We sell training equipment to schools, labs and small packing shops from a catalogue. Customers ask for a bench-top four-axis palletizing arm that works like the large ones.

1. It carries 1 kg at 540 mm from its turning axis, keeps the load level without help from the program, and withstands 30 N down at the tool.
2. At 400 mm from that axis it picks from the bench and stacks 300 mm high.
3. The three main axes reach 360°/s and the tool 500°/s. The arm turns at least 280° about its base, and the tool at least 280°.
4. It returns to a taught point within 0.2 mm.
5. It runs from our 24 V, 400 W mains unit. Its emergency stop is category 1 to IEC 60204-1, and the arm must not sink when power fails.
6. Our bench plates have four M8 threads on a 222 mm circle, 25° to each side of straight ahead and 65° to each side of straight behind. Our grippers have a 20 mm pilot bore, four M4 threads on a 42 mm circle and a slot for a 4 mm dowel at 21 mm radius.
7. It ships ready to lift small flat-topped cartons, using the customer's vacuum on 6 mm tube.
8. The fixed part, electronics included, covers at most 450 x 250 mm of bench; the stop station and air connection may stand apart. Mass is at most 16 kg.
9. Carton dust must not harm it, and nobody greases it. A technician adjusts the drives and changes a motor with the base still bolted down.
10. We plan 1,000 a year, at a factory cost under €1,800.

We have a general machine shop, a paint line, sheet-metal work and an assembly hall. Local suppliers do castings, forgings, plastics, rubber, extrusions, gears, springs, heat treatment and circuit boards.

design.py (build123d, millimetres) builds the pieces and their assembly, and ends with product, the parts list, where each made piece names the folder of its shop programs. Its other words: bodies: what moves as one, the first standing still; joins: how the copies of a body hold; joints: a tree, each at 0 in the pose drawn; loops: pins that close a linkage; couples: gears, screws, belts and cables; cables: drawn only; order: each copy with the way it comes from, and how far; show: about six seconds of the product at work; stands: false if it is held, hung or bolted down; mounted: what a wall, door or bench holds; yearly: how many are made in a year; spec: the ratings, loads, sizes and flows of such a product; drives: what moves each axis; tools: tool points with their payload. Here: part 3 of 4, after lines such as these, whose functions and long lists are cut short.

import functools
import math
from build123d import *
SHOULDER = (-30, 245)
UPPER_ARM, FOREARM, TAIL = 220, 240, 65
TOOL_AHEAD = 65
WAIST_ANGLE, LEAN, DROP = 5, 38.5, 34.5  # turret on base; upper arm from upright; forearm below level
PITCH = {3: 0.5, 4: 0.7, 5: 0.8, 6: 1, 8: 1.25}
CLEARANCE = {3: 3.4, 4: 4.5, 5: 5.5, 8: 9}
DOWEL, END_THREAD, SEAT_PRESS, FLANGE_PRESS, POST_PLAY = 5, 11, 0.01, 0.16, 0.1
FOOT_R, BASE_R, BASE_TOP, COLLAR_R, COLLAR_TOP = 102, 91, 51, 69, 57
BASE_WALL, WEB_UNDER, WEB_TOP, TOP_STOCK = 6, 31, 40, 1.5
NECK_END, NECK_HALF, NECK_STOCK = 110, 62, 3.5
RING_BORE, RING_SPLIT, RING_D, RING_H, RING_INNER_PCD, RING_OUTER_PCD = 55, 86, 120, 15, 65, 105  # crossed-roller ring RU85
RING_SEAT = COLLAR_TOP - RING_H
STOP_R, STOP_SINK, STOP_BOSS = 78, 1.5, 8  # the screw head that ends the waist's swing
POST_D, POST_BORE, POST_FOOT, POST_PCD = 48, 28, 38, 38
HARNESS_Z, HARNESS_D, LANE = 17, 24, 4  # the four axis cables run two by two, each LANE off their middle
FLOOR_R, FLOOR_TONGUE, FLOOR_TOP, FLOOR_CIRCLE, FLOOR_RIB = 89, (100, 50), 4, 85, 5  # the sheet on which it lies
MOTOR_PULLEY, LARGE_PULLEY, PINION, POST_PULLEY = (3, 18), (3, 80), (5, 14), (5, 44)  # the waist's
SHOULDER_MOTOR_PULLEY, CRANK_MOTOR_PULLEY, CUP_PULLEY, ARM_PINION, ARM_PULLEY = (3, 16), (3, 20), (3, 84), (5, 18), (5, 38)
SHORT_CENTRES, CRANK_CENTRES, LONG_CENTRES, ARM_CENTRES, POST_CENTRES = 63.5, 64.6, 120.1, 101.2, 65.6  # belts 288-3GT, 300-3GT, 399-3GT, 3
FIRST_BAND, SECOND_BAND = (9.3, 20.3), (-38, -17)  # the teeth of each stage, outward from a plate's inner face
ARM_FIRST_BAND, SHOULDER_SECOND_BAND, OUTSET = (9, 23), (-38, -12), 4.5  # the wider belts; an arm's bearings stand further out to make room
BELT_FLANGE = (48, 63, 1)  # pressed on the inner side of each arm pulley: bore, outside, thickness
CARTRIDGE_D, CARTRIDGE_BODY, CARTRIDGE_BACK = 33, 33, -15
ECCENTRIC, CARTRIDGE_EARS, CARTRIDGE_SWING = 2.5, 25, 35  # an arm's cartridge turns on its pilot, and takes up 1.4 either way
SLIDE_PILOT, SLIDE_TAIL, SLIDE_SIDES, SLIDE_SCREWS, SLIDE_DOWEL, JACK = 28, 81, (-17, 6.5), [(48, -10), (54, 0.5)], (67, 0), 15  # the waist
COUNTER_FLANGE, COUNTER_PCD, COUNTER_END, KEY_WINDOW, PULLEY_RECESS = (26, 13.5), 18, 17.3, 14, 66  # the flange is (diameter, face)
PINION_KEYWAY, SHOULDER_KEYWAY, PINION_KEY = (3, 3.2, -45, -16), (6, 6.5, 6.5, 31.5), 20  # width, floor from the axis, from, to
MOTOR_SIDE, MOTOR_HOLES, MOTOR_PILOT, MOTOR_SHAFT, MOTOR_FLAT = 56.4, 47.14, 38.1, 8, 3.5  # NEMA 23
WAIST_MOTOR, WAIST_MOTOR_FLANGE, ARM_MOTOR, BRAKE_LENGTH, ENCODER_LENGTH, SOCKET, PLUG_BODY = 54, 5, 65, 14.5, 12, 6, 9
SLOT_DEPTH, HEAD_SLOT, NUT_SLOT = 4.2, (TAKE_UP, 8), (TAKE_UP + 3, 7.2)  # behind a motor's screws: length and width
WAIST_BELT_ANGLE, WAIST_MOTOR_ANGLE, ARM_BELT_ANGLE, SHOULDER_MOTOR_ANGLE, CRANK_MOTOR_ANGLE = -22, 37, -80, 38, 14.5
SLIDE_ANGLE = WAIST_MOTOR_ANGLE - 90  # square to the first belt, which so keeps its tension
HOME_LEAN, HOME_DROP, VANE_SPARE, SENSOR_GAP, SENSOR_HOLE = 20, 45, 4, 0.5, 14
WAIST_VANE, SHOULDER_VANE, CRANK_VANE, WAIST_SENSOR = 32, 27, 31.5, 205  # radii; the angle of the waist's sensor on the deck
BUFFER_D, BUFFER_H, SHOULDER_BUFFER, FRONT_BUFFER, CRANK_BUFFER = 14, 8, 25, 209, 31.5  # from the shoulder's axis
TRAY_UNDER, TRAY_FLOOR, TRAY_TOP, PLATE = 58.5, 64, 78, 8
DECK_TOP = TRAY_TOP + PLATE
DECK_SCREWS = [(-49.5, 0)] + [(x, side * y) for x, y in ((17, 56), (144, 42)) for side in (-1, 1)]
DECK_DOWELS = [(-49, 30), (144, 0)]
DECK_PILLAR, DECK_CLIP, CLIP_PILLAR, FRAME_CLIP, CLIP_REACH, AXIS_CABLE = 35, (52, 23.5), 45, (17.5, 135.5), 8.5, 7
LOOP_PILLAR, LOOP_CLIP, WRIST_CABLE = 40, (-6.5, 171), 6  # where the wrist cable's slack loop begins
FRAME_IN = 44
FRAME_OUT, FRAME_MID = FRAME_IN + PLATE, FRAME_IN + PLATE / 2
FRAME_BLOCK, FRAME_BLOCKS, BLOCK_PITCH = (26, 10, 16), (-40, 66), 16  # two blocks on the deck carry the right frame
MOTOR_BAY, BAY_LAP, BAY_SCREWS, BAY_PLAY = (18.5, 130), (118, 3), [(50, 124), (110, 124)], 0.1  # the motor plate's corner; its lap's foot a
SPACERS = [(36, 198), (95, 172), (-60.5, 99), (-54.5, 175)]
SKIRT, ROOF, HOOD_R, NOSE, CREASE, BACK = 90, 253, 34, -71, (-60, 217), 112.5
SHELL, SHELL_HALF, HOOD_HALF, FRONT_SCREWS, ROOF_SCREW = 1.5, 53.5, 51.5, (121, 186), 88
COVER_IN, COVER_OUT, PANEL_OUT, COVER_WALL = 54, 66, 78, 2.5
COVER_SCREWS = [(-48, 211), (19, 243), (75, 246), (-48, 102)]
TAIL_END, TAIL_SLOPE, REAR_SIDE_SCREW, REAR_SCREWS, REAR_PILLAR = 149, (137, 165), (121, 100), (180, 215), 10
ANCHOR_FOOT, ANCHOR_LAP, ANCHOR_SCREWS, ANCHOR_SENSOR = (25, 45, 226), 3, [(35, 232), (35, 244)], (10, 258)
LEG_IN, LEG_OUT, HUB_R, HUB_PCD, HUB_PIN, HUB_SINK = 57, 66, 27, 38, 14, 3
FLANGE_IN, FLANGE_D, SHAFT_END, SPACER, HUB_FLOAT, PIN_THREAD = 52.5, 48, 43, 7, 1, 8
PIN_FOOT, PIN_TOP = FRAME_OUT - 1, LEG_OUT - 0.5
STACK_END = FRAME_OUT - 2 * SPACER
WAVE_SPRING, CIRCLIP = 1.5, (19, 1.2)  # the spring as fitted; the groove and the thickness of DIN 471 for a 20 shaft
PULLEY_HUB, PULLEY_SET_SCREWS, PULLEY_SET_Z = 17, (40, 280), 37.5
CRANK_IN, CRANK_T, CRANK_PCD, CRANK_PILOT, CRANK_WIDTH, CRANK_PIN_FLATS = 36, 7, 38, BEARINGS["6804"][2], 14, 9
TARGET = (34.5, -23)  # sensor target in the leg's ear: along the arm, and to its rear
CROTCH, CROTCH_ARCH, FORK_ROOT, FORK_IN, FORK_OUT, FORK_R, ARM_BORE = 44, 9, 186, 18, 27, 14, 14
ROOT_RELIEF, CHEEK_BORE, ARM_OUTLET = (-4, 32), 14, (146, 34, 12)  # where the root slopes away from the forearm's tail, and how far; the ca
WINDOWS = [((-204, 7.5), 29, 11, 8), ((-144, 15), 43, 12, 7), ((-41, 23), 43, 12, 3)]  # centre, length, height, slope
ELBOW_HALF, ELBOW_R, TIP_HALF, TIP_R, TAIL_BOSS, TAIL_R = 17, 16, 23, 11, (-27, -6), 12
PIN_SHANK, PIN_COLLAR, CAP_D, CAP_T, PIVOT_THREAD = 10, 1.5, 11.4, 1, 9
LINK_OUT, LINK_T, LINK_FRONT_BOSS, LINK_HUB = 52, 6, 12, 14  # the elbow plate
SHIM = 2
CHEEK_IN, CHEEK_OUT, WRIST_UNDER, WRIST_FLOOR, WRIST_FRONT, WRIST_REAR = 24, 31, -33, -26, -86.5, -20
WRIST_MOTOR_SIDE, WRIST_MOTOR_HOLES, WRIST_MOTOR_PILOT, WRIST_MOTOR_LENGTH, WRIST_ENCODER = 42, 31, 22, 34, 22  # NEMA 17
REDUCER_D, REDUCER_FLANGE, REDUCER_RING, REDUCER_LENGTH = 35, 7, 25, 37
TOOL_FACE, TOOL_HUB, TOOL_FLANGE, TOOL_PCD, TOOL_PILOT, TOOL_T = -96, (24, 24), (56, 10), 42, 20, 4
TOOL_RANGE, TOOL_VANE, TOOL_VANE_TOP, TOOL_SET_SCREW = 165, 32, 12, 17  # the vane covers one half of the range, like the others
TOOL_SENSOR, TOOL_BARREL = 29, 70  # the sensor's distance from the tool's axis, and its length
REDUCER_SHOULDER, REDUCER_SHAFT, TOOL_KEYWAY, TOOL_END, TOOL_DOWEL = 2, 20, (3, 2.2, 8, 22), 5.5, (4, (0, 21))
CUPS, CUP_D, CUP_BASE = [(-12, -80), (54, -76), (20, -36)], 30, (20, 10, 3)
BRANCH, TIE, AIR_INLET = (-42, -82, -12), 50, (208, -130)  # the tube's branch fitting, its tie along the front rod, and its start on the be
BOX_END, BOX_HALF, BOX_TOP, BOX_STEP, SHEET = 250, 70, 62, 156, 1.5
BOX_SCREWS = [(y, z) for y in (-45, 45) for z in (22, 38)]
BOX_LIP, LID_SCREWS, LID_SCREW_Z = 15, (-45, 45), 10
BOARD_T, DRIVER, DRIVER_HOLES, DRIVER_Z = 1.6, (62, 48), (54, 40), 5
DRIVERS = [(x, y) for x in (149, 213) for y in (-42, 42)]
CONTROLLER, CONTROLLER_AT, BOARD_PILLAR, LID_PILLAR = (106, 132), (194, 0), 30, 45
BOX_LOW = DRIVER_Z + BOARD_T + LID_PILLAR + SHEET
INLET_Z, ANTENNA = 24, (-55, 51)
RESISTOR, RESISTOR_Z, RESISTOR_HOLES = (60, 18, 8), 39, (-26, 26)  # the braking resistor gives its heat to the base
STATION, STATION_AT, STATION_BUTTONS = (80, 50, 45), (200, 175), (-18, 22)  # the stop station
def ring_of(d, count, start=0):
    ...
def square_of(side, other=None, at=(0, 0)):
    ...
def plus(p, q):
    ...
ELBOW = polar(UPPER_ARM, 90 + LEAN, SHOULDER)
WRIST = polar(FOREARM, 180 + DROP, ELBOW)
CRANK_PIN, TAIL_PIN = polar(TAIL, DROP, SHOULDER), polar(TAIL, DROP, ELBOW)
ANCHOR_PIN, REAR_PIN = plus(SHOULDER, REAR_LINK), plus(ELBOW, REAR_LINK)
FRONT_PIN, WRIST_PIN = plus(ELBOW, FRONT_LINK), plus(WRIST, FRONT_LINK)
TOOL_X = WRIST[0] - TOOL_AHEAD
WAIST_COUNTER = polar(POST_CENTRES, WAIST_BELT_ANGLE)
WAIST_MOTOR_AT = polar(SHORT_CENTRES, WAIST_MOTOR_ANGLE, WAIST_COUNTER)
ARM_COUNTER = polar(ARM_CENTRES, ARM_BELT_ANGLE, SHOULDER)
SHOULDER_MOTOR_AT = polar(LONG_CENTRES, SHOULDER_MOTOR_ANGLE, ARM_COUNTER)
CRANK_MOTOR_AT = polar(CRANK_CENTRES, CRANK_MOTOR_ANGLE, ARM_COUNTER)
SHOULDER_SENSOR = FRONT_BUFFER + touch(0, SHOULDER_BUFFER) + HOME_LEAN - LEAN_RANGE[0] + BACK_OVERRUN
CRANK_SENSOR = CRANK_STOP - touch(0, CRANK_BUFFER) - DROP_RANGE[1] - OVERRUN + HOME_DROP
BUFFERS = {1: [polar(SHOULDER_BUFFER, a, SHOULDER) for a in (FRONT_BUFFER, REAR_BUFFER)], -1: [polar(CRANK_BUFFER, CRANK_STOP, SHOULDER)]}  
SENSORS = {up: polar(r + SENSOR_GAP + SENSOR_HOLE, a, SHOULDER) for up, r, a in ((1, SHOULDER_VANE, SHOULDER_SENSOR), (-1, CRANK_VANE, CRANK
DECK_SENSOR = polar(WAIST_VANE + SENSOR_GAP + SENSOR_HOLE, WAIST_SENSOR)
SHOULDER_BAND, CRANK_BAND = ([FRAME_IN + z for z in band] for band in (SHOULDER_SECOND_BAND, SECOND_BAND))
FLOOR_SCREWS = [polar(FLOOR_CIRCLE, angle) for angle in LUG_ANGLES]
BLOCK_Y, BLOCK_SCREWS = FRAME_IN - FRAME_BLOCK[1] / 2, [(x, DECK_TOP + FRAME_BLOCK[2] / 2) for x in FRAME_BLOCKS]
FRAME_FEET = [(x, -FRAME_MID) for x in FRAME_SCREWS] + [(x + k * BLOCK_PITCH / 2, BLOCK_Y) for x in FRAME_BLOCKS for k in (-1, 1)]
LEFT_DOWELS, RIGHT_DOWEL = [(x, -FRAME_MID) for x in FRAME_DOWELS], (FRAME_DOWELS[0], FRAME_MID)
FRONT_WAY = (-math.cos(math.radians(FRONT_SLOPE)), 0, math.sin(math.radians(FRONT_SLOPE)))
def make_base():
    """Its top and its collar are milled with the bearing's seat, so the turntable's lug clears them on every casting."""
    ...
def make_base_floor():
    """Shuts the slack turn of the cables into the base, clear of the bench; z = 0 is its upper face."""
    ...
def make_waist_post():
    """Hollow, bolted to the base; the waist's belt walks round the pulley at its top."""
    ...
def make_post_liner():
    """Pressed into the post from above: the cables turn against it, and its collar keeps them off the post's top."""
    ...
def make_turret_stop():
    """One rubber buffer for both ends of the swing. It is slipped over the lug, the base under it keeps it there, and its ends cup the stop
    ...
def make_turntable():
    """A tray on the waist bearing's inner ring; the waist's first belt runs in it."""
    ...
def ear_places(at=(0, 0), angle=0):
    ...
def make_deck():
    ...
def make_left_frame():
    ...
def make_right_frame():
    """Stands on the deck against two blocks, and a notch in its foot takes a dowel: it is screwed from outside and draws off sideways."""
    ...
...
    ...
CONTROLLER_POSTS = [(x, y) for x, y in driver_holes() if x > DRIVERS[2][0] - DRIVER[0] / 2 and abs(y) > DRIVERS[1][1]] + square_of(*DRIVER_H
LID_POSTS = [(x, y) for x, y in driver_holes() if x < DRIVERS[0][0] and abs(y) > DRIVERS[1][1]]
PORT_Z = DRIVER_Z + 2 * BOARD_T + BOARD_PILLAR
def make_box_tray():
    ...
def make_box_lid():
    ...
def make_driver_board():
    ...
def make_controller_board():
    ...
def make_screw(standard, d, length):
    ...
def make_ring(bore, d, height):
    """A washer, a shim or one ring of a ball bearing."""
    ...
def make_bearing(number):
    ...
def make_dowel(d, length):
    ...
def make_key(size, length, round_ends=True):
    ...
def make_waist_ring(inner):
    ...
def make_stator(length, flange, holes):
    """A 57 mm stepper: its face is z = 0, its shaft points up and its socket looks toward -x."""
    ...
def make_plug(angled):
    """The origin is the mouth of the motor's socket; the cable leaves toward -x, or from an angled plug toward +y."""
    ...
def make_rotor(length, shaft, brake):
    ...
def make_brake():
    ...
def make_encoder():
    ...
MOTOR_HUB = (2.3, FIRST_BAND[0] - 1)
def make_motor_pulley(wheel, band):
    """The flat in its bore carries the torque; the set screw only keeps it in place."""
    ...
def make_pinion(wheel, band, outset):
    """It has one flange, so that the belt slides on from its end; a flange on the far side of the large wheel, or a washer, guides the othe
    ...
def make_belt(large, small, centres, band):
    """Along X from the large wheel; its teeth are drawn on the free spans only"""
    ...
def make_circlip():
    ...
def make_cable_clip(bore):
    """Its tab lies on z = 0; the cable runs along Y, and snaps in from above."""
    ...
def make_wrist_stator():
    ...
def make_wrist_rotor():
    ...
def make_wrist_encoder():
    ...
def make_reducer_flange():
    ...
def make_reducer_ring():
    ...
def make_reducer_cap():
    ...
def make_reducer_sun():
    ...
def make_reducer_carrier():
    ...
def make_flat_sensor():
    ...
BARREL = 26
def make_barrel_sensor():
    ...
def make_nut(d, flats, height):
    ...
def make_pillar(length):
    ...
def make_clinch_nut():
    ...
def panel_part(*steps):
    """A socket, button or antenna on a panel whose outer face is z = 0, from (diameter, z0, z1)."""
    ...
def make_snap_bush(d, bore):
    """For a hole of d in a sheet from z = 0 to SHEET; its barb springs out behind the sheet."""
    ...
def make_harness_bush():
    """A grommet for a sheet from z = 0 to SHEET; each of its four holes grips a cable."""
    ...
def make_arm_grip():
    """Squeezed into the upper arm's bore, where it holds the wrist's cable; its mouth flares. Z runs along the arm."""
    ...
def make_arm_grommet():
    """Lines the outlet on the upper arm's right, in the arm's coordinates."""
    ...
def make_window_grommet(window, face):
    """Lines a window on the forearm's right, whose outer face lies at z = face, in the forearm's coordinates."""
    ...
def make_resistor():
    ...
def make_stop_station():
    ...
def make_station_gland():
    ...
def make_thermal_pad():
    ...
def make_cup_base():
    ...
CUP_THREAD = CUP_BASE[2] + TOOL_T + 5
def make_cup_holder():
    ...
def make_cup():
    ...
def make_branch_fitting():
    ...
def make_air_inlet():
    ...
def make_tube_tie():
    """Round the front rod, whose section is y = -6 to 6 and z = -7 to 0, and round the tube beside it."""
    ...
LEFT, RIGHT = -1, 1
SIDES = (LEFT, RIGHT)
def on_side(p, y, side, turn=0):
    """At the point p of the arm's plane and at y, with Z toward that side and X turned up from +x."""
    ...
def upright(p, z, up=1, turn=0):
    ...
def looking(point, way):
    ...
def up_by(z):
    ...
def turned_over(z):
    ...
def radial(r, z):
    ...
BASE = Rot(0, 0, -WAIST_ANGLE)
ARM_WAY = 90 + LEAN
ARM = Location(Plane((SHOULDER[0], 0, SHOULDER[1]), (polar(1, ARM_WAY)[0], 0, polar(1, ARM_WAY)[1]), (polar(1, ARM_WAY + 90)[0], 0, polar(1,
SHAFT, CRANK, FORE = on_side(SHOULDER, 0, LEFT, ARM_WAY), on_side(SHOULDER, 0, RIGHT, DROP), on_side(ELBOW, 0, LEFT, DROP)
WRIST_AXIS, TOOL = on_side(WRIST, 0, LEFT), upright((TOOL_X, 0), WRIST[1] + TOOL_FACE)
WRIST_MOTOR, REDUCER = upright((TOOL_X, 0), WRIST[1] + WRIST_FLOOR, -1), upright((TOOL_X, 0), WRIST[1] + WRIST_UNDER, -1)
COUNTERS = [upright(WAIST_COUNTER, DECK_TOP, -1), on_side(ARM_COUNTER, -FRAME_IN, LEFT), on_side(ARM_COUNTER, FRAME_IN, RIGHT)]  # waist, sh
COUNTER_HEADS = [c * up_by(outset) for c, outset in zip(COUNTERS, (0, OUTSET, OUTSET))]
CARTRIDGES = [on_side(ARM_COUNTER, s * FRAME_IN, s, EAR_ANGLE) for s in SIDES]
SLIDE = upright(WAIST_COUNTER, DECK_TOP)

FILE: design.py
MOTORS = [upright(WAIST_MOTOR_AT, DECK_TOP, -1), on_side(SHOULDER_MOTOR_AT, -FRAME_IN, LEFT), on_side(CRANK_MOTOR_AT, FRAME_IN, RIGHT)]
SOCKETS = [m * Pos(-MOTOR_SIDE / 2 - SOCKET, 0, 16 - length) for m, length in zip(MOTORS, (WAIST_MOTOR, ARM_MOTOR, ARM_MOTOR))]
EARS = [c * Pos(x, y, PLATE) for c in CARTRIDGES for x, y in ear_places((-ECCENTRIC, 0))]
LINK_IN, ROD_IN = LINK_OUT - LINK_FRONT_BOSS, CRANK_IN - PIN_COLLAR - 6
PINS = [on_side(ANCHOR_PIN, -FRAME_OUT, LEFT), on_side(REAR_PIN, -LINK_OUT, LEFT), on_side(CRANK_PIN, CRANK_IN, LEFT, DROP), on_side(WRIST_PIN, -CHEEK_OUT, LEFT),
        on_side(TAIL_PIN, -TAIL_BOSS[0], RIGHT), on_side(FRONT_PIN, -LINK_IN, RIGHT)]
PIVOT_BEARINGS = [p * up_by(PIN_COLLAR) for p in PINS] + [FORE * up_by(z) for z in (LINK_OUT - LINK_HUB, LINK_OUT - 6)] + [on_side(WRIST, s * (CHEEK_OUT - 6), s) for s in SIDES]
CAPS = [p * up_by(6) for p in PIVOT_BEARINGS[:6] + PIVOT_BEARINGS[7:]]
PINION_BEARINGS = [c * up_by(CARTRIDGE_BACK) for c in COUNTER_HEADS]
SHAFT_BEARINGS = [c * up_by(PLATE - 6) for c in COUNTER_HEADS] + [on_side(ELBOW, s * (ELBOW_HALF - 6), s) for s in SIDES]
SHOULDER_BEARINGS = [on_side(SHOULDER, s * (FRAME_OUT - 7), s) for s in SIDES] + [CRANK * up_by(STACK_END - k * SPACER) for k in (4, 1)]
FRONT_ROD = on_side(WRIST_PIN, -CHEEK_OUT - PIN_COLLAR - 6, LEFT, DROP)
HOME_SENSORS = [upright(DECK_SENSOR, DECK_TOP, 1, WAIST_SENSOR), on_side(SENSORS[-1], FRAME_IN, LEFT, CRANK_SENSOR), on_side(SENSORS[1], -FRAME_IN, RIGHT, SHOULDER_SENSOR)]
BUFFER_PLACES = [on_side(p, s * FRAME_IN, -s) for s in SIDES for p in BUFFERS[-s]]
CLIP_PILLARS = [upright(DECK_CLIP, DECK_TOP), on_side(FRAME_CLIP, -FRAME_IN, RIGHT), on_side(LOOP_CLIP, -FRAME_IN, RIGHT)]
CLIPS = [upright(DECK_CLIP, DECK_TOP + DECK_PILLAR, 1, -90), *[on_side(FRAME_CLIP, CLIP_PILLAR + 1 - FRAME_IN, s, 175) for s in SIDES],
         on_side(LOOP_CLIP, LOOP_PILLAR - FRAME_IN, RIGHT, 225)]  # waist, crank, shoulder, wrist
TOOL_SENSOR_FACE = TOOL * Pos(TOOL_SENSOR, 0, TOOL_VANE_TOP + SENSOR_GAP)
STOP_STATION = upright(STATION_AT, 0)
BOARD_TOP, BRANCH_AT = DRIVER_Z + BOARD_T, (WRIST[0] + BRANCH[0], BRANCH[1], WRIST[1] + BRANCH[2])
PINION_ENDS = [c * turned_over(SECOND_BAND[0]) for c in COUNTERS]
DRIVER_PLACES = [BASE * upright(p, DRIVER_Z, 1, 180 * (p[1] > 0)) for p in DRIVERS]
PLAIN_POSTS = [p for p in driver_holes() if p not in CONTROLLER_POSTS + LID_POSTS]

if __name__ == "__main__":
    cap, button, flat, grub = (functools.partial(make_screw, standard) for standard in ("ISO4762", "ISO7380", "ISO10642", "ISO4026"))
    pivot, shaft, pinion, shoulder = map(make_bearing, ("698", "6900", "6000", "6804"))

    def copies(piece, places):
        return [place * piece for place in places]

    assembly = Compound(children=[
        BASE * make_base(),  # Base-1
        BASE * up_by(FLOOR_TOP) * make_base_floor(),  # Base floor-1
        *copies(button(3, 8), [BASE * upright(p, FLOOR_TOP - SHEET, -1) for p in FLOOR_SCREWS]),  # Floor screw
        BASE * upright((-STOP_R, 0), BASE_TOP - STOP_SINK) * cap(8, 16),  # Base stop-1
        BASE * up_by(RING_SEAT) * make_waist_ring(False),  # Waist bearing outer-1
        up_by(RING_SEAT) * make_waist_ring(True),  # Waist bearing inner-1
        *copies(cap(5, 20), [BASE * upright(p, COLLAR_TOP - 5.4) for p in ring_of(RING_OUTER_PCD, 8, 22.5)]),  # Ring screw
        BASE * make_waist_post(),  # Waist post-1
        BASE * make_post_liner(),  # Post liner-1
        *copies(cap(5, 16), [BASE * upright(p, WEB_UNDER + 1, -1) for p in ring_of(POST_PCD, 4, 45)]),  # Post screw
        Pos() * make_turntable(),  # Turntable-1
        *copies(flat(5, 16), [upright(p, TRAY_FLOOR) for p in ring_of(RING_INNER_PCD, 8, 22.5)]),  # Turntable screw
        up_by(TRAY_UNDER) * make_turret_stop(),  # Turret stop-1
        up_by(TRAY_TOP) * make_deck(),  # Deck-1
        *copies(make_dowel(DOWEL, 14), [upright(p, TRAY_TOP - 7) for p in DECK_DOWELS] + [upright(p, DECK_TOP - 7) for p in (*LEFT_DOWELS, RIGHT_DOWEL)] + [SLIDE * Pos(*SLIDE_DOWEL, -7)]),  # Dowel

        *copies(cap(4, 12), [upright(p, DECK_TOP - 4.2) for p in DECK_SCREWS]),  # Deck screw
        *copies(cap(4, 16), [upright(p, TRAY_TOP + 4.2, -1) for p in FRAME_FEET]),  # Frame screw
        on_side((0, 0), -FRAME_IN, LEFT) * make_left_frame(),  # Left frame-1
        on_side((0, 0), FRAME_IN, LEFT) * make_right_frame(),  # Right frame-1
        *copies(make_frame_block(), [upright((x, BLOCK_Y), DECK_TOP) for x in FRAME_BLOCKS]),  # Frame block
        *copies(cap(5, 12), [on_side(p, FRAME_OUT - 5.2, RIGHT) for p in BLOCK_SCREWS]),  # Block screw
        on_side((0, 0), FRAME_IN, LEFT) * make_motor_plate(),  # Motor plate-1
        *copies(cap(4, 8), [on_side(p, FRAME_OUT, RIGHT) for p in BAY_SCREWS]),  # Plate screw
        *copies(make_cross_spacer(), [on_side(p, FRAME_IN, LEFT) for p in SPACERS]),  # Cross spacer
        *copies(cap(4, 12), [on_side(p, s * (FRAME_OUT - 4.2), s) for s in SIDES for p in SPACERS]),  # Spacer screw
        *copies(make_cartridge(), CARTRIDGES),  # Cartridge
        *copies(make_ring(4.3, 9, 0.8), EARS),  # Eccentric washer
        *copies(cap(4, 16), [ear * up_by(0.8) for ear in EARS]),  # Eccentric screw
        SLIDE * make_waist_cartridge(),  # Waist cartridge-1
        *copies(make_ring(5.3, 10, 1), [SLIDE * Pos(x, y, PLATE) for x, y in SLIDE_SCREWS]),  # Cartridge washer
        *copies(cap(5, 16), [SLIDE * Pos(x, y, PLATE + 1) for x, y in SLIDE_SCREWS]),  # Cartridge screw
        SLIDE * Pos(*SLIDE_DOWEL) * Rot(0, 0, SLIDE_ANGLE) * radial(DOWEL / 2 + 12, PLATE / 2) * grub(4, 12),  # Jack screw-1
        *copies(pinion[0], PINION_BEARINGS),  # Pinion bearing inner
        *copies(pinion[1], PINION_BEARINGS),  # Pinion bearing outer
        *copies(shaft[0], SHAFT_BEARINGS),  # Shaft bearing inner
        *copies(shaft[1], SHAFT_BEARINGS),  # Shaft bearing outer
        COUNTERS[0] * make_countershaft(),  # Countershaft-1
        *copies(make_arm_countershaft(), COUNTERS[1:]),  # Arm countershaft
        *copies(make_counter_sleeve(), [b * up_by(8) for b in PINION_BEARINGS]),  # Counter sleeve
        *copies(make_key(3, PINION_KEY, False), [end * Pos(PINION_KEYWAY[1], 0, -0.2 - PINION_KEY) for end in PINION_ENDS]),  # Counter key
        COUNTERS[0] * make_large_pulley(),  # Large pulley-1
        *copies(make_cup_pulley(), COUNTERS[1:]),  # Cup pulley
        PINION_ENDS[0] * make_ring(4.3, 25, 1),  # Pinion washer-1
        *copies(make_ring(4.3, 12, 1), PINION_ENDS[1:]),  # Pulley washer
        *copies(button(4, 8), [end * up_by(1) for end in PINION_ENDS] + [c * Pos(x, y, COUNTER_END) for c in COUNTER_HEADS for x, y in ring_of(COUNTER_PCD, 4, 45)]),  # Pulley screw
        COUNTERS[0] * make_pinion(PINION, SECOND_BAND, 0),  # Pinion-1
        COUNTERS[1] * make_pinion(ARM_PINION, SHOULDER_SECOND_BAND, OUTSET),  # Shoulder pinion-1
        COUNTERS[2] * make_pinion(ARM_PINION, SECOND_BAND, OUTSET),  # Crank pinion-1
        MOTORS[0] * make_stator(WAIST_MOTOR, WAIST_MOTOR_FLANGE, CLEARANCE[4]),  # Waist motor stator-1
        MOTORS[0] * make_rotor(WAIST_MOTOR, 21, False),  # Waist motor rotor-1
        MOTORS[0] * up_by(-WAIST_MOTOR) * make_encoder(),  # Waist motor encoder-1
        *copies(make_stator(ARM_MOTOR, 8, 4), MOTORS[1:]),  # Arm motor stator
        *copies(make_rotor(ARM_MOTOR, 24, True), MOTORS[1:]),  # Arm motor rotor
        *copies(make_brake(), [m * up_by(-ARM_MOTOR) for m in MOTORS[1:]]),  # Arm motor brake
        *copies(make_encoder(), [m * up_by(-ARM_MOTOR - BRAKE_LENGTH) for m in MOTORS[1:]]),  # Arm motor encoder
        *copies(make_plug(False), SOCKETS[:2]),  # Straight plug
        SOCKETS[2] * make_plug(True),  # Angled plug-1
        *copies(cap(4, 12), [MOTORS[0] * Pos(x, y) * turned_over(-WAIST_MOTOR_FLANGE) for x, y in square_of(MOTOR_HOLES)]),  # Waist motor screw
        *copies(make_nut(4, 7, 3.2), [MOTORS[0] * Pos(x, y, PLATE - SLOT_DEPTH) * Rot(0, 0, -WAIST_MOTOR_ANGLE) for x, y in square_of(MOTOR_HOLES)]),  # Waist motor nut
        *copies(cap(4, 10), [m * Pos(x, y, PLATE - SLOT_DEPTH) for m in MOTORS[1:] for x, y in square_of(MOTOR_HOLES)]),  # Motor screw
        MOTORS[0] * make_motor_pulley(MOTOR_PULLEY, FIRST_BAND),  # Motor pulley-1
        MOTORS[1] * make_motor_pulley(SHOULDER_MOTOR_PULLEY, ARM_FIRST_BAND),  # Shoulder motor pulley-1
        MOTORS[2] * make_motor_pulley(CRANK_MOTOR_PULLEY, ARM_FIRST_BAND),  # Crank motor pulley-1
        *copies(grub(3, 6), [m * radial(MOTOR_FLAT + 6, sum(MOTOR_HUB) / 2) for m in MOTORS]),  # Motor set screw
        upright(WAIST_COUNTER, DECK_TOP, -1, WAIST_MOTOR_ANGLE) * make_belt(LARGE_PULLEY, MOTOR_PULLEY, SHORT_CENTRES, FIRST_BAND),  # Short belt-1
        on_side(ARM_COUNTER, FRAME_IN, RIGHT, CRANK_MOTOR_ANGLE) * make_belt(CUP_PULLEY, CRANK_MOTOR_PULLEY, CRANK_CENTRES, ARM_FIRST_BAND),  # Crank belt-1
        on_side(ARM_COUNTER, -FRAME_IN, LEFT, SHOULDER_MOTOR_ANGLE) * make_belt(CUP_PULLEY, SHOULDER_MOTOR_PULLEY, LONG_CENTRES, ARM_FIRST_BAND),  # Long belt-1
        upright((0, 0), DECK_TOP, -1, WAIST_BELT_ANGLE) * make_belt(POST_PULLEY, PINION, POST_CENTRES, SECOND_BAND),  # Waist belt-1
        on_side(SHOULDER, -FRAME_IN, LEFT, ARM_BELT_ANGLE) * make_belt(ARM_PULLEY, ARM_PINION, ARM_CENTRES, SHOULDER_SECOND_BAND),  # Shoulder belt-1
        on_side(SHOULDER, FRAME_IN, RIGHT, ARM_BELT_ANGLE) * make_belt(ARM_PULLEY, ARM_PINION, ARM_CENTRES, SECOND_BAND),  # Arm belt-1
        *copies(shoulder[0], SHOULDER_BEARINGS),  # Shoulder bearing inner
        *copies(shoulder[1], SHOULDER_BEARINGS),  # Shoulder bearing outer
        SHAFT * make_shoulder_shaft(),  # Shoulder shaft-1
        SHAFT * Pos(SHOULDER_KEYWAY[1], 0, SHOULDER_KEYWAY[2]) * make_key(6, 25),  # Shoulder key-1
        SHAFT * make_shoulder_pulley(),  # Shoulder pulley-1
        *copies(grub(5, 6), [SHAFT * Rot(0, 0, a) * radial(16, PULLEY_SET_Z) for a in PULLEY_SET_SCREWS]),  # Pulley set screw
        *copies(make_ring(*BELT_FLANGE), [place * up_by(CRANK_BAND[0] - BELT_FLANGE[2]) for place in (SHAFT, CRANK)]),  # Belt flange
        *copies(make_shoulder_spacer(), [CRANK * up_by(STACK_END - k * SPACER) for k in (5, 3, 2)]),  # Shoulder spacer
        CRANK * up_by(STACK_END) * make_ring(20.3, 23.6, WAVE_SPRING),  # Wave spring-1
        CRANK * up_by(STACK_END + WAVE_SPRING) * make_circlip(),  # Circlip-1
        on_side(SHOULDER, 0, RIGHT, ARM_WAY) * make_idle_hub(),  # Idle hub-1
        CRANK * make_crank_pulley(),  # Crank pulley-1
        CRANK * up_by(CRANK_IN) * make_crank(),  # Crank-1
        *copies(flat(3, 16), [CRANK * Pos(x, y, CRANK_IN + CRANK_T) for x, y in ring_of(CRANK_PCD, 6, 30)]),  # Crank screw
        *copies(make_flat_sensor(), HOME_SENSORS),  # Flat sensor
        *copies(cap(3, 14), [place * up_by(8) for place in HOME_SENSORS]),  # Sensor screw
        *copies(make_ring(5, BUFFER_D, BUFFER_H), BUFFER_PLACES),  # Buffer
        *copies(cap(5, 10), [place * turned_over(5.2 - PLATE) for place in BUFFER_PLACES]),  # Buffer screw
        CLIP_PILLARS[0] * make_pillar(DECK_PILLAR),  # Deck pillar-1
        CLIP_PILLARS[1] * make_pillar(CLIP_PILLAR),  # Clip pillar-1
        CLIP_PILLARS[2] * make_pillar(LOOP_PILLAR),  # Loop pillar-1
        *copies(make_cable_clip(AXIS_CABLE), CLIPS[:3]),  # Cable clip
        CLIPS[3] * make_cable_clip(WRIST_CABLE),  # Small clip-1
        *copies(button(3, 6), [place * up_by(z) for place, z in zip(CLIP_PILLARS, (DECK_PILLAR + 1, CLIP_PILLAR + 2, LOOP_PILLAR + 1))]),  # Clip screw
        on_side((0, 0), -FRAME_OUT, LEFT) * make_anchor(),  # Anchor-1
        *copies(cap(4, 8), [on_side(p, -FRAME_OUT, LEFT) for p in ANCHOR_SCREWS]),  # Anchor screw
        on_side(ANCHOR_SENSOR, -FRAME_OUT - 2.4, RIGHT) * make_barrel_sensor(),  # Barrel sensor-1
        on_side(ANCHOR_SENSOR, LINK_T - FRAME_OUT, RIGHT) * make_nut(5, 8, 2.5),  # Sensor nut-1
        Pos() * make_centre_shell(),  # Centre shell-1
        Pos() * make_slot_trim(),  # Slot trim-1
        upright(SENSOR_LEAD, ROOF - SHELL) * make_snap_bush(LEAD_HOLE, 5),  # Lead bush-1
        *copies(button(3, 8), [looking(front_screw(z, s), FRONT_WAY) for z in FRONT_SCREWS for s in SIDES] + [upright((ROOF_SCREW, s * FRAME_MID), ROOF) for s in SIDES]),  # Shell screw
        on_side((0, 0), -COVER_IN, LEFT) * make_left_cover(),  # Left cover-1
        on_side((0, 0), COVER_IN, LEFT) * make_right_cover(),  # Right cover-1
        *copies(cap(3, 8), [on_side(p, s * COVER_IN, s) for s in SIDES for p in COVER_SCREWS]),  # Cover screw
        Pos() * make_rear_cover(),  # Rear cover-1
        *copies(make_pillar(REAR_PILLAR), [on_side(REAR_SIDE_SCREW, s * FRAME_OUT, s) for s in SIDES]),  # Cover pillar
        *copies(button(3, 8), [looking((BACK + COVER_WALL, s * FRAME_MID, z), (1, 0, 0)) for z in REAR_SCREWS for s in SIDES] + [on_side(REAR_SIDE_SCREW, s * (FRAME_OUT + REAR_PILLAR + COVER_WALL), s) for s in SIDES]),  # Rear cover screw
        ARM * make_upper_arm(),  # Upper arm-1
        *copies(make_hub_pin(), [on_side(SHOULDER, 0, s) for s in SIDES]),  # Hub pin
        *copies(flat(4, 20), [on_side(SHOULDER, s * PIN_TOP, s) for s in SIDES]),  # Hub pin screw
        *copies(cap(4, 10), [on_side(plus(SHOULDER, p), s * (LEG_OUT - HUB_SINK), s) for s in SIDES for p in ring_of(HUB_PCD, 6, ARM_WAY)]),  # Hub screw
        ARM * looking((TARGET[0], 3 - LEG_OUT, TARGET[1]), (0, -1, 0)) * cap(4, 8),  # Target screw-1
        FORE * make_forearm(),  # Forearm-1
        ARM * make_arm_grommet(),  # Arm grommet-1
        ARM * radial(0, 0) * make_arm_grip(),  # Arm grip-1
        FORE * make_window_grommet(WINDOWS[2], -16.3),  # Inlet grommet-1
        FORE * make_window_grommet(WINDOWS[0], -14.5),  # Window grommet-1
        FORE * make_elbow_shaft(),  # Elbow shaft-1
        FORE * up_by(6 - ELBOW_HALF) * make_elbow_sleeve(),  # Elbow sleeve-1
        ARM * Pos(UPPER_ARM, (FORK_IN + FORK_OUT) / 2) * radial(CHEEK_BORE / 2 + 6, 0) * grub(4, 6),  # Elbow set screw-1
        FORE * make_elbow_spacer(),  # Elbow spacer-1
        on_side(ELBOW, -LINK_OUT, LEFT) * make_elbow_plate(),  # Elbow plate-1
        *copies(make_ring(8.1, 11, SHIM), [FORE * up_by(LINK_OUT - 6 - SHIM)] + [on_side(WRIST, s * TIP_HALF, s) for s in SIDES]),  # Pivot shim
        *copies(make_rear_rod(), [on_side(ANCHOR_PIN, -FRAME_OUT - PIN_COLLAR - 6, LEFT, ARM_WAY), on_side(CRANK_PIN, ROD_IN, LEFT, ARM_WAY)]),  # Rear rod
        FRONT_ROD * make_front_rod(),  # Front rod-1
        *copies(make_rod_pin(), PINS[:2] + PINS[3:4]),  # Rod pin
        PINS[2] * make_crank_pin(),  # Crank pin-1
        PINS[2] * make_ring(8.1, 11, PIN_COLLAR),  # Crank shim-1
        *copies(make_long_rod_pin(), PINS[4:]),  # Long rod pin
        *copies(pivot[0], PIVOT_BEARINGS),  # Pivot bearing inner
        *copies(pivot[1], PIVOT_BEARINGS),  # Pivot bearing outer
        *copies(make_cap_washer(), CAPS),  # Cap washer
        *copies(button(5, 8), [c * up_by(CAP_T) for c in CAPS]),  # Cap screw
        WRIST_AXIS * make_wrist_shaft(),  # Wrist shaft-1
        Pos(WRIST[0], 0, WRIST[1]) * make_wrist_bracket(),  # Wrist bracket-1
        WRIST_MOTOR * make_wrist_stator(),  # Wrist motor stator-1
        WRIST_MOTOR * make_wrist_rotor(),  # Wrist motor rotor-1
        WRIST_MOTOR * up_by(-WRIST_MOTOR_LENGTH) * make_wrist_encoder(),  # Wrist motor encoder-1
        REDUCER * make_reducer_flange(),  # Reducer flange-1
        REDUCER * make_reducer_ring(),  # Reducer ring gear-1
        REDUCER * make_reducer_cap(),  # Reducer bearing cap-1
        REDUCER * make_reducer_sun(),  # Reducer sun-1
        REDUCER * make_reducer_carrier(),  # Reducer carrier-1
        *copies(cap(3, 16), [REDUCER * Pos(x, y, REDUCER_FLANGE - 3) for x, y in square_of(WRIST_MOTOR_HOLES)]),  # Reducer screw
        TOOL * make_tool_hub(),  # Tool hub-1
        TOOL * Pos(TOOL_KEYWAY[1], 0, TOOL_KEYWAY[2]) * make_key(3, TOOL_KEYWAY[3] - TOOL_KEYWAY[2]),  # Tool key-1
        TOOL * turned_over(TOOL_END) * make_ring(3.2, 12, 1),  # Hub washer-1
        TOOL * turned_over(TOOL_END - 1) * cap(3, 8),  # Hub end screw-1
        TOOL * looking((0, -12, TOOL_SET_SCREW), (0, -1, 0)) * grub(4, 8),  # Hub set screw-1
        TOOL * Pos(*TOOL_DOWEL[1], -TOOL_T) * make_dowel(TOOL_DOWEL[0], 12),  # Tool dowel-1
        TOOL_SENSOR_FACE * make_dowel(8, TOOL_BARREL),  # Tool sensor-1
        upright((TOOL_X + TOOL_SENSOR, 0), WRIST[1] + WRIST_FLOOR, 1, 90) * make_nut(8, 13, 4),  # Tool sensor nut-1
        TOOL * make_tool_plate(),  # Tool plate-1
        *copies(cap(4, 10), [TOOL * Pos(x, y, TOOL_FLANGE[1] - 4.2) for x, y in ring_of(TOOL_PCD, 4, 45)]),  # Tool screw
        *copies(make_cup_base(), [TOOL * Pos(x, y) * Rot(0, 0, 90) for x, y in CUPS]),  # Cup base
        *copies(make_cup_holder(), [TOOL * Pos(x, y, CUP_BASE[2]) for x, y in CUPS]),  # Cup holder
        *copies(make_cup(), [TOOL * Pos(x, y, -TOOL_T) for x, y in CUPS]),  # Suction cup
        Pos(*BRANCH_AT) * make_branch_fitting(),  # Branch fitting-1
        FRONT_ROD * Pos(TIE, 0) * make_tube_tie(),  # Tube tie-1
        Pos(*AIR_INLET) * make_air_inlet(),  # Air inlet-1
        BASE * make_box_tray(),  # Box tray-1
        *copies(button(4, 8), [BASE * looking((NECK_END + SHEET, y, z), (1, 0, 0)) for y, z in BOX_SCREWS]),  # Box screw
        BASE * Pos(NECK_END + SHEET, 0, RESISTOR_Z) * make_resistor(),  # Braking resistor-1
        *copies(button(3, 10), [BASE * looking((NECK_END + SHEET + 3, y, RESISTOR_Z), (1, 0, 0)) for y in RESISTOR_HOLES]),  # Resistor screw
        BASE * Location(Plane((NECK_END, 0, HARNESS_Z), (0, 1, 0), (1, 0, 0))) * make_harness_bush(),  # Harness bush-1
        *copies(make_ring(3, 4.2, DRIVER_Z), [BASE * Pos(x, y) for x, y in driver_holes()]),  # Board standoff
        *copies(make_thermal_pad(), DRIVER_PLACES),  # Thermal pad
        *copies(make_driver_board(), DRIVER_PLACES),  # Driver board
        *copies(make_pillar(BOARD_PILLAR), [BASE * upright(p, BOARD_TOP) for p in CONTROLLER_POSTS]),  # Board pillar
        *copies(make_pillar(LID_PILLAR), [BASE * upright(p, BOARD_TOP) for p in LID_POSTS]),  # Lid pillar
        BASE * upright(CONTROLLER_AT, BOARD_TOP + BOARD_PILLAR) * make_controller_board(),  # Controller board-1
        *copies(button(3, 6), [BASE * upright(p, BOARD_TOP) for p in PLAIN_POSTS] + [BASE * upright(p, PORT_Z) for p in CONTROLLER_POSTS]),  # Board screw
        *copies(make_clinch_nut(), [BASE * looking((BOX_END - 2 * SHEET, y, LID_SCREW_Z), (-1, 0, 0)) for y in LID_SCREWS]),  # Clinch nut
        BASE * make_box_lid(),  # Box lid-1
        *copies(button(3, 5), [BASE * upright(p, BOX_LOW) for p in LID_POSTS] + [BASE * looking((BOX_END, y, LID_SCREW_Z), (1, 0, 0)) for y in LID_SCREWS]),  # Lid screw
        BASE * looking((BOX_END, 0, INLET_Z), (1, 0, 0)) * panel_part((12, -12, 12), (17, 0, 3)),  # Power inlet-1
        BASE * looking((BOX_END - SHEET, 0, INLET_Z), (-1, 0, 0)) * make_nut(12, 15, 3),  # Inlet nut-1
        BASE * looking((BOX_END, *ANTENNA), (1, 0, 0)) * panel_part((6.35, -7, 0), (9, 0, 28)),  # Antenna-1
        BASE * looking((BOX_END - SHEET, *ANTENNA), (-1, 0, 0)) * make_nut(6.35, 8, 2),  # Antenna nut-1
        STOP_STATION * make_stop_station(),  # Stop station-1
        STOP_STATION * Pos(STATION_BUTTONS[0], 0, STATION[2]) * panel_part((16, -26, 0), (20, 0, 6), (12, 6, 10), (30, 10, 18)),  # Stop button-1
        STOP_STATION * Pos(STATION_BUTTONS[1], 0, STATION[2]) * panel_part((16, -22, 0), (18, 0, 4), (13, 4, 6)),  # Reset button-1
        STOP_STATION * radial(STATION[0] / 2, 14) * make_station_gland(),  # Station gland-1
    ])


# ---- The product
def n(name, *numbers):
    """Copies by their numbers; a pair (first, last) stands for all from the one to the other."""
    return [f"{name}-{k}" for number in numbers or [1] for k in (range(number[0], number[1] + 1) if isinstance(number, tuple) else [number])]


def each(*names):
    return [f"{name}-1" for name in names]


def made(material, finish, *names):
    return {name: {"folder": name.lower().replace(" ", "_"), "material": material, "finish": finish} for name in names}


def bought(what, finish, material, grams, *threads):
    return {"bought": what, "finish": finish, "material": material, "grams": grams, **({"threads": list(threads)} if threads else {})}


def standard(what, *names, finish=None):
    return {name: {"bought": what, **({"finish": finish} if finish else {})} for name in names}


def thread(d, start, end, male=False, pitch=None):
    return {"male": male, "d": d, "pitch": pitch or PITCH[d], "from": list(start), "to": list(end)}


def spot(place, *point):
    return [round(v, 3) for v in (place * Pos(*point)).position]


def way(place, *direction):
    return [round(v, 6) for v in (place * Pos(*direction)).position - place.position]


def put(copies, direction, travel=40):
    return {"put": copies if isinstance(copies, list) else [copies], "from": list(direction), "travel": travel}


def group(name, direction, travel, *steps):
    return [{"group": name, "steps": list(steps)}, put("@" + name, direction, travel)]


def first(*copies):
    return {"put": list(copies)}


def rings(kind, *numbers):
    return n(f"{kind} bearing inner", *numbers) + n(f"{kind} bearing outer", *numbers)


def wound(copy):
    """A first-stage belt is hooked over its motor's pulley and slid onto the large one, which has no flange."""
    return {"put": [copy], "in_place": "wound"}


def hinge(name, on, moves, at, axis, **more):
    return {"name": name, "type": "hinge", "on": on, "moves": moves, "at": at, "axis": axis, **more}


def plane_point(p, y=0):
    return [p[0], y, p[1]]


UP, DOWN, TO_LEFT, TO_RIGHT, REARWARD = (0, 0, 1), (0, 0, -1), (0, -1, 0), (0, 1, 0), (1, 0, 0)
BOX_REAR, BOX_FRONT = way(BASE, 1, 0, 0), way(BASE, -1, 0, 0)
ALUMINIUM, STEEL, STAINLESS = "aluminium 6061-T6", "steel C45", "stainless steel 303"
GREEN, PALE_GREEN, BLACK_SCREW = "#7fd0a4 paint", "#b5e6b0", "blackened steel"
WAIST_MOTOR_NAME = "closed-loop stepper motor 57 x 54, 1.4 N m, 24 V 2.8 A, 8 mm shaft for 250 N radial, with 4000-count RS-422 encoder"
ARM_MOTOR_NAME = "closed-loop stepper motor 57 x 65, 1.9 N m, 24 V 2.8 A, 8 mm shaft for 250 N radial, with 24 V spring-applied brake 1.3 N m and 4000-count RS-422 encoder"
WRIST_MOTOR_NAME = "closed-loop stepper motor 42 x 34, 0.4 N m, 24 V 1.5 A, with 4000-count RS-422 encoder"
REDUCER_NAME, RING_NAME = "planetary reducer 35 mm, 10 to 1, 4 N m, keyed shaft, for a 42 mm motor", "crossed roller bearing RU85, 55 x 120 x 15, sealed"
STATION_NAME = "control station with an emergency stop switch (two NC contacts, 24 V 3 A) and a reset button, on a 3 m lead"
MOTOR_THREADS = [thread(4, (x, y, 0), (x, y, -8)) for x, y in square_of(MOTOR_HOLES)]
FIRST_STAGES = [(LARGE_PULLEY, MOTOR_PULLEY), (CUP_PULLEY, SHOULDER_MOTOR_PULLEY), (CUP_PULLEY, CRANK_MOTOR_PULLEY)]
DRIVES = ("waist", "shoulder", "crank")
HOUSINGS, END_WASHERS, FIRST_BELTS = each("Waist cartridge") + n("Cartridge", 1, 2), each("Pinion washer") + n("Pulley washer", 1, 2), each("Short belt", "Long belt", "Crank belt")
COUNTERSHAFTS, LARGE_PULLEYS = each("Countershaft") + n("Arm countershaft", 1, 2), each("Large pulley") + n("Cup pulley", 1, 2)
PINIONS, MOTOR_PULLEYS = each("Pinion", "Shoulder pinion", "Crank pinion"), each("Motor pulley", "Shoulder motor pulley", "Crank motor pulley")


def pillar(length):
    return bought(f"hex standoff M3 x {length}, male and female", "brass", "brass", 0.2 * length, thread(3, (0, 0, 0), (0, 0, -6), True), thread(3, (0, 0, length), (0, 0, length - 7)))


def motor_pulley(wheel, belt, grams):
    return bought(f"timing pulley 3GT, {wheel[1]} teeth, for a {belt} mm belt, D-bore 8", "steel", "steel", grams, thread(3, (10, 0, sum(MOTOR_HUB) / 2), (4, 0, sum(MOTOR_HUB) / 2)))

def keyed_pinion(wheel, belt, grams):
    return bought(f"timing pulley 5GT, {wheel[1]} teeth, for a {belt} mm belt, one flange, bore 10 with keyway", "steel", "steel", grams)


pieces = {
    **made("aluminium A356", "black paint", "Base"),
    **made("aluminium A356", GREEN, "Upper arm", "Forearm"),
    **made(ALUMINIUM, "black paint", "Turntable", "Deck", "Wrist bracket"),
    **made(ALUMINIUM, PALE_GREEN + " paint", "Left frame", "Right frame", "Motor plate"),
    **made(ALUMINIUM, "aluminium", "Waist post", "Cross spacer", "Frame block", "Cartridge", "Waist cartridge", "Large pulley", "Cup pulley", "Shoulder pulley", "Crank pulley", "Crank", "Anchor",
           "Rear rod", "Front rod", "Elbow plate", "Elbow spacer", "Tool hub", "Tool plate"),
    **made(STEEL, "blackened steel", "Countershaft", "Arm countershaft", "Shoulder shaft", "Idle hub"),
    **made(STAINLESS, "stainless steel", "Counter sleeve", "Shoulder spacer", "Hub pin", "Rod pin", "Long rod pin", "Crank pin", "Cap washer", "Elbow shaft", "Elbow sleeve", "Wrist shaft"),
    **made("aluminium 5052-H32", PALE_GREEN + " paint", "Centre shell"),
    **made("aluminium 5052-H32", "black paint", "Box tray", "Box lid"),
    **made("aluminium 5052-H32", "aluminium", "Base floor"),
    **made("acetal (POM)", "white plastic", "Post liner"),
    **made("rubber NBR", "black rubber", "Turret stop"),  # sheet of 90 Shore A
    **made("ABS", PALE_GREEN + " plastic", "Left cover", "Right cover"),
    **made("ABS", "black plastic", "Rear cover"),
    **made("FR4", "green", "Driver board", "Controller board"),
    **standard("ISO4762 M8x16", "Base stop"), **standard("ISO4762 M5x20", "Ring screw"), **standard("ISO4762 M5x16", "Post screw", "Cartridge screw"), **standard("ISO4762 M5x12", "Block screw"),
    **standard("ISO4762 M4x16", "Frame screw", "Eccentric screw"), **standard("ISO4762 M5x10", "Buffer screw", finish=BLACK_SCREW), **standard("ISO4762 M4x12", "Deck screw", "Spacer screw", "Waist motor screw", finish=BLACK_SCREW),
    **standard("ISO4762 M4x10", "Motor screw", "Hub screw", "Tool screw", finish=BLACK_SCREW), **standard("ISO4762 M4x8", "Anchor screw", "Target screw", "Plate screw", finish=BLACK_SCREW),
    **standard("ISO4762 M3x16", "Reducer screw"), **standard("ISO4762 M3x14", "Sensor screw"), **standard("ISO4762 M3x8", "Cover screw", "Hub end screw", finish=BLACK_SCREW),
    **standard("ISO7380 M5x8", "Cap screw", finish="stainless steel"), **standard("ISO7380 M4x8", "Box screw", "Pulley screw"), **standard("ISO7380 M3x10", "Resistor screw"),
    **standard("ISO7380 M3x8", "Shell screw", "Rear cover screw", "Floor screw", finish=BLACK_SCREW), **standard("ISO7380 M3x6", "Board screw", "Clip screw", finish=BLACK_SCREW), **standard("ISO7380 M3x5", "Lid screw", finish=BLACK_SCREW),
    **standard("ISO10642 M5x16", "Turntable screw"), **standard("ISO10642 M4x20", "Hub pin screw", finish="stainless steel"), **standard("ISO10642 M3x16", "Crank screw"),
    **standard("ISO4026 M3x6", "Motor set screw"), **standard("ISO4026 M4x6", "Elbow set screw"), **standard("ISO4026 M4x8", "Hub set screw"), **standard("ISO4026 M4x12", "Jack screw"),
    **standard("ISO4026 M5x6", "Pulley set screw"),
    **standard("ISO2338 5x14", "Dowel"), **standard("ISO2338 4x12", "Tool dowel"), **standard("ISO7089 M4", "Eccentric washer"), **standard("ISO4035 M8x1", "Tool sensor nut"),
    **standard("ISO7089 M5", "Cartridge washer"), **standard("ISO4032 M4", "Waist motor nut"), **standard("ISO4035 M5x0.5", "Sensor nut"), **standard("STANDOFF M3x5", "Board standoff"), **standard("CLINCH M3", "Clinch nut"),
    **standard("BEARING 698", "Pivot bearing inner", "Pivot bearing outer"), **standard("BEARING 6900", "Shaft bearing inner", "Shaft bearing outer"),
    **standard("BEARING 6000", "Pinion bearing inner", "Pinion bearing outer"), **standard("BEARING 6804", "Shoulder bearing inner", "Shoulder bearing outer"),
    "Waist bearing outer": bought(RING_NAME, "steel", "steel", 600),
    "Waist bearing inner": bought(RING_NAME, "steel", "steel", 400, *[thread(5, (x, y, RING_H), (x, y, 0)) for x, y in ring_of(RING_INNER_PCD, 8, 22.5)]),
    "Waist motor stator": bought(WAIST_MOTOR_NAME, "black paint", "steel", 500),
    "Waist motor rotor": bought(WAIST_MOTOR_NAME, "steel", "steel", 220),
    "Waist motor encoder": bought(WAIST_MOTOR_NAME, "black plastic", "PA6", 20),
    "Arm motor stator": bought(ARM_MOTOR_NAME, "black paint", "steel", 630, *MOTOR_THREADS),
    "Arm motor rotor": bought(ARM_MOTOR_NAME, "steel", "steel", 290),
    "Arm motor brake": bought(ARM_MOTOR_NAME, "zinc steel", "steel", 220),
    "Arm motor encoder": bought(ARM_MOTOR_NAME, "black plastic", "PA6", 20),
    "Wrist motor stator": bought(WRIST_MOTOR_NAME, "black paint", "steel", 200, *[thread(3, (x, y, 0), (x, y, -7)) for x, y in square_of(WRIST_MOTOR_HOLES)]),
    "Wrist motor rotor": bought(WRIST_MOTOR_NAME, "steel", "steel", 70),
    "Wrist motor encoder": bought(WRIST_MOTOR_NAME, "black plastic", "PA6", 40),
    "Reducer flange": bought(REDUCER_NAME, "aluminium", "aluminium", 30),
    "Reducer ring gear": bought(REDUCER_NAME, "blackened steel", "steel", 50),
    "Reducer bearing cap": bought(REDUCER_NAME, "aluminium", "aluminium", 45),
    "Reducer sun": bought(REDUCER_NAME, "steel", "steel", 6),
    "Reducer carrier": bought(REDUCER_NAME, "steel", "steel", 70, thread(3, (0, 0, REDUCER_LENGTH + REDUCER_SHAFT), (0, 0, REDUCER_LENGTH + REDUCER_SHAFT - 9))),
    "Motor pulley": motor_pulley(MOTOR_PULLEY, 10, 26), "Shoulder motor pulley": motor_pulley(SHOULDER_MOTOR_PULLEY, 13, 25), "Crank motor pulley": motor_pulley(CRANK_MOTOR_PULLEY, 13, 36),
    "Pinion": keyed_pinion(PINION, 20, 40), "Shoulder pinion": keyed_pinion(ARM_PINION, 25, 95), "Crank pinion": keyed_pinion(ARM_PINION, 20, 82),
    "Short belt": bought("timing belt GT3 288-3GT-10, 200 N working pull", "black rubber", "rubber CR", 7),
    "Crank belt": bought("timing belt GT3 300-3GT-13, 260 N working pull", "black rubber", "rubber CR", 10),
    "Long belt": bought("timing belt GT3 399-3GT-13, 260 N working pull", "black rubber", "rubber CR", 13),
    "Waist belt": bought("timing belt GT3 285-5GT-20, 560 N working pull", "black rubber", "rubber CR", 22),
    "Shoulder belt": bought("timing belt GT3 345-5GT-25, 700 N working pull", "black rubber", "rubber CR", 33),
    "Arm belt": bought("timing belt GT3 345-5GT-20, 560 N working pull", "black rubber", "rubber CR", 26),
    "Belt flange": bought("pulley flange 63 x 48 x 1", "zinc steel", "steel", 10),
    "Counter key": bought("parallel key DIN 6885 B 3x3x20", "steel", "steel", 1.4),
    "Shoulder key": bought("parallel key DIN 6885 A 6x6x25", "steel", "steel", 7),
    "Tool key": bought("parallel key DIN 6885 A 3x3x14", "steel", "steel", 1),
    "Pulley washer": bought("washer DIN 9021 M4", "zinc steel", "steel", 0.8),
    "Pinion washer": bought("fender washer 4.3 x 25 x 1", "zinc steel", "steel", 3.7),
    "Hub washer": bought("fender washer 3.2 x 12 x 1", "zinc steel", "steel", 0.8),
    "Wave spring": bought("wave washer 20.3 x 23.6, 3 high when free, 60 N at 1.5", "steel", "spring steel", 0.5),
    "Circlip": {**bought("circlip DIN 471 20 x 1.2", "blackened steel", "spring steel", 1.3), "flexible": True},
    "Buffer": bought("round stop 14 x 8, urethane 90 Shore A on a steel core tapped M5", "#d9a441 plastic", "steel", 4, thread(5, (0, 0, 0), (0, 0, BUFFER_H))),
    "Crank shim": bought("shim washer 8 x 11 x 1.5", "steel", "steel", 0.5),
    "Pivot shim": bought("shim washer 8 x 11 x 2", "steel", "steel", 0.7),
    "Flat sensor": bought("inductive proximity sensor 8 x 8 x 20, range 2.5 mm, 24 V NPN", "orange plastic", "PBT", 6),
    "Barrel sensor": bought("inductive proximity sensor M5 x 0.5 x 26, range 1.5 mm, 24 V NPN", "stainless steel", "stainless steel", 4, thread(5, (0, 0, 0), (0, 0, BARREL), True, 0.5)),
    "Tool sensor": bought("inductive proximity sensor M8 x 1 x 70, range 2 mm, 24 V NPN", "stainless steel", "stainless steel", 18, thread(8, (0, 0, 0), (0, 0, TOOL_BARREL), True, 1)),
    "Cover pillar": pillar(REAR_PILLAR), "Board pillar": pillar(BOARD_PILLAR), "Lid pillar": pillar(LID_PILLAR), "Deck pillar": pillar(DECK_PILLAR), "Clip pillar": pillar(CLIP_PILLAR), "Loop pillar": pillar(LOOP_PILLAR),
    "Cable clip": bought("screw-on cable clip 7 mm", "white plastic", "PA6", 0.4),
    "Small clip": bought("screw-on cable clip 6 mm", "white plastic", "PA6", 0.3),
    "Straight plug": bought("straight motor plug, 16 ways, keyed", "black plastic", "PA6", 4),
    "Angled plug": bought("angled motor plug, 16 ways, keyed", "black plastic", "PA6", 5),
    "Cup base": bought("oblong washer 20 x 10 x 3 for M5", "blackened steel", "steel", 4),
    "Cup holder": bought("push-in fitting M5 for 6 mm tube", "copper", "brass", 7, thread(5, (0, 0, 0), (0, 0, -CUP_THREAD), True)),
    "Suction cup": bought("vacuum cup 30 mm on an M5 socket", "black rubber", "aluminium", 3, thread(5, (0, 0, 0), (0, 0, -6))),  # an NBR lip on an aluminium socket
    "Branch fitting": bought("push-in branch fitting for 6 mm tube, one to three", "black plastic", "PBT", 12),
    "Air inlet": bought("push-in bulkhead fitting for 6 mm tube", "nickel", "brass", 14),
    "Tube tie": bought("cable tie 2.5 mm", "white plastic", "PA6", 0.3),
    "Harness bush": bought("four-way strain-relief grommet for a 22 mm hole", "black rubber", "rubber EPDM", 2),
    "Arm grip": bought("strain-relief bush 14 x 18 for 6 mm cable", "black rubber", "rubber EPDM", 2.4),
    "Lead bush": bought("snap bushing 7 mm", "black plastic", "PA6", 0.2),
    "Inlet grommet": bought("oval grommet 43 x 12", "black rubber", "rubber EPDM", 1.2),
    "Arm grommet": bought("oval sleeve grommet 34 x 12", "black rubber", "rubber EPDM", 0.9),
    "Slot trim": bought("edge trim for 1.5 mm sheet, 170 long", "black rubber", "rubber EPDM", 0.8),
    "Window grommet": bought("oval grommet 29 x 11", "black rubber", "rubber EPDM", 0.8),
    "Thermal pad": bought("self-adhesive thermal gap pad 31 x 14 x 4, 6 W/m K", "grey rubber", "silicone", 5),
    "Power inlet": bought("panel plug M12 L-coded, 24 V 16 A", "nickel", "brass", 18, thread(12, (0, 0, 0), (0, 0, -12), True, 1)),
    "Inlet nut": bought("lock nut M12 x 1", "nickel", "brass", 2, thread(12, (0, 0, 0), (0, 0, 3), pitch=1)),
    "Antenna": bought("stub antenna 2.4 GHz on an SMA bulkhead", "black plastic", "ABS", 6, thread(6.35, (0, 0, 0), (0, 0, -7), True, 0.7)),
    "Antenna nut": bought("SMA lock nut", "brass", "brass", 0.5, thread(6.35, (0, 0, 0), (0, 0, 2), pitch=0.7)),
    "Braking resistor": bought("flat aluminium-cased resistor 10 ohm 50 W", "aluminium", "aluminium", 16),
    "Stop station": bought(STATION_NAME, "yellow plastic", "ABS", 60),
    "Stop button": bought(STATION_NAME, "red plastic", "PA6", 18),
    "Reset button": bought(STATION_NAME, "blue plastic", "PA6", 8),
    "Station gland": bought(STATION_NAME, "black plastic", "PA6", 3),
}
pieces["Anchor"]["threads"] = [thread(5, (*ANCHOR_SENSOR, 0), (*ANCHOR_SENSOR, -LINK_T), pitch=0.5)]
pieces["Wrist bracket"]["threads"] = [thread(8, (TOOL_SENSOR - TOOL_AHEAD, 0, WRIST_UNDER), (TOOL_SENSOR - TOOL_AHEAD, 0, WRIST_FLOOR), pitch=1)]


def pivot_ends(*numbers):
    """What is clamped on each of these rod pins."""
    return n("Pivot bearing inner", *numbers) + n("Cap washer", *numbers) + n("Cap screw", *numbers)


# The branch fitting hangs in its four tubes, and turns with the cups on the three short ones
bodies = {
    "base": each("Base"),
    "turret": each("Turntable", "Turret stop", "Waist bearing inner", "Deck", "Left frame", "Right frame", "Motor plate", "Waist motor stator", "Waist motor encoder", "Short belt", "Crank belt", "Long belt", "Waist belt",
                   "Shoulder belt", "Arm belt", "Anchor", "Barrel sensor", "Sensor nut", "Centre shell", "Slot trim", "Lead bush", "Left cover", "Right cover", "Rear cover", "Rod pin", "Waist cartridge", "Jack screw",
                   "Angled plug", "Deck pillar", "Clip pillar", "Loop pillar", "Small clip")
    + n("Turntable screw", (1, 8)) + n("Dowel", (1, 6)) + n("Deck screw", (1, 5)) + n("Frame screw", (1, 7)) + n("Frame block", 1, 2) + n("Block screw", 1, 2) + n("Plate screw", 1, 2) + n("Cross spacer", (1, 4)) + n("Spacer screw", (1, 8))
    + n("Cartridge", 1, 2) + n("Eccentric washer", (1, 4)) + n("Eccentric screw", (1, 4)) + n("Cartridge washer", 1, 2) + n("Cartridge screw", 1, 2) + n("Pinion bearing outer", (1, 3)) + n("Shaft bearing outer", (1, 3))
    + n("Arm motor stator", 1, 2) + n("Arm motor brake", 1, 2) + n("Arm motor encoder", 1, 2) + n("Motor screw", (1, 8)) + n("Waist motor screw", (1, 4)) + n("Waist motor nut", (1, 4)) + n("Straight plug", 1, 2)
    + n("Shoulder bearing outer", 1, 2) + n("Flat sensor", (1, 3)) + n("Sensor screw", (1, 3)) + n("Buffer", (1, 3)) + n("Buffer screw", (1, 3)) + n("Cable clip", (1, 3)) + n("Clip screw", (1, 3))
    + n("Anchor screw", 1, 2) + n("Shell screw", (1, 6)) + n("Cover screw", (1, 8)) + n("Cover pillar", 1, 2) + n("Rear cover screw", (1, 6)) + pivot_ends(1),
    "upper arm": each("Upper arm", "Arm grommet", "Arm grip", "Shoulder shaft", "Shoulder key", "Shoulder pulley", "Belt flange", "Wave spring", "Circlip", "Idle hub", "Target screw", "Elbow shaft", "Elbow set screw", "Elbow sleeve",
                      "Elbow spacer", "Pivot shim")
    + n("Shoulder bearing inner", (1, 4)) + n("Shoulder spacer", (1, 3)) + n("Pulley set screw", 1, 2) + n("Hub pin", 1, 2) + n("Hub pin screw", 1, 2) + n("Hub screw", (1, 12)) + n("Shaft bearing inner", 4, 5) + pivot_ends(7) + n("Pivot bearing inner", 8),
    "crank": each("Crank", "Crank pulley", "Crank pin", "Crank shim") + n("Belt flange", 2) + n("Crank screw", (1, 6)) + n("Shoulder bearing outer", 3, 4) + pivot_ends(3),
    "forearm": each("Forearm", "Inlet grommet", "Window grommet", "Long rod pin", "Wrist shaft") + n("Shaft bearing outer", 4, 5) + pivot_ends(5) + n("Pivot bearing inner", 9, 10) + n("Pivot shim", 2, 3) + n("Cap washer", 8, 9) + n("Cap screw", 8, 9),
    "levelling rod": n("Rear rod", 1) + n("Pivot bearing outer", 1, 2),
    "drive rod": n("Rear rod", 2) + n("Pivot bearing outer", 3, 5),
    "elbow plate": each("Elbow plate") + n("Pivot bearing outer", 7, 8) + n("Rod pin", 2) + n("Long rod pin", 2) + pivot_ends(2, 6),
    "front rod": each("Front rod", "Tube tie") + n("Pivot bearing outer", 4, 6),
    "wrist": each("Wrist bracket", "Wrist motor stator", "Wrist motor encoder", "Reducer flange", "Reducer ring gear", "Reducer bearing cap", "Tool sensor", "Tool sensor nut")
    + n("Pivot bearing outer", 9, 10) + n("Rod pin", 3) + pivot_ends(4) + n("Reducer screw", (1, 4)),
    "tool": each("Tool hub", "Reducer carrier", "Tool key", "Hub washer", "Hub end screw", "Hub set screw", "Tool dowel", "Tool plate", "Branch fitting")
    + n("Tool screw", (1, 4)) + n("Cup base", (1, 3)) + n("Cup holder", (1, 3)) + n("Suction cup", (1, 3)),
    "wrist rotor": each("Wrist motor rotor", "Reducer sun"),
    **{f"{drive} countershaft": [f"{name}-{k}" for name in ("Counter sleeve", "Counter key", "Pinion bearing inner", "Shaft bearing inner")]
       + [row[k - 1] for row in (COUNTERSHAFTS, LARGE_PULLEYS, PINIONS, END_WASHERS)] + n("Pulley screw", k, (4 * k, 4 * k + 3)) for k, drive in enumerate(DRIVES, 1)},
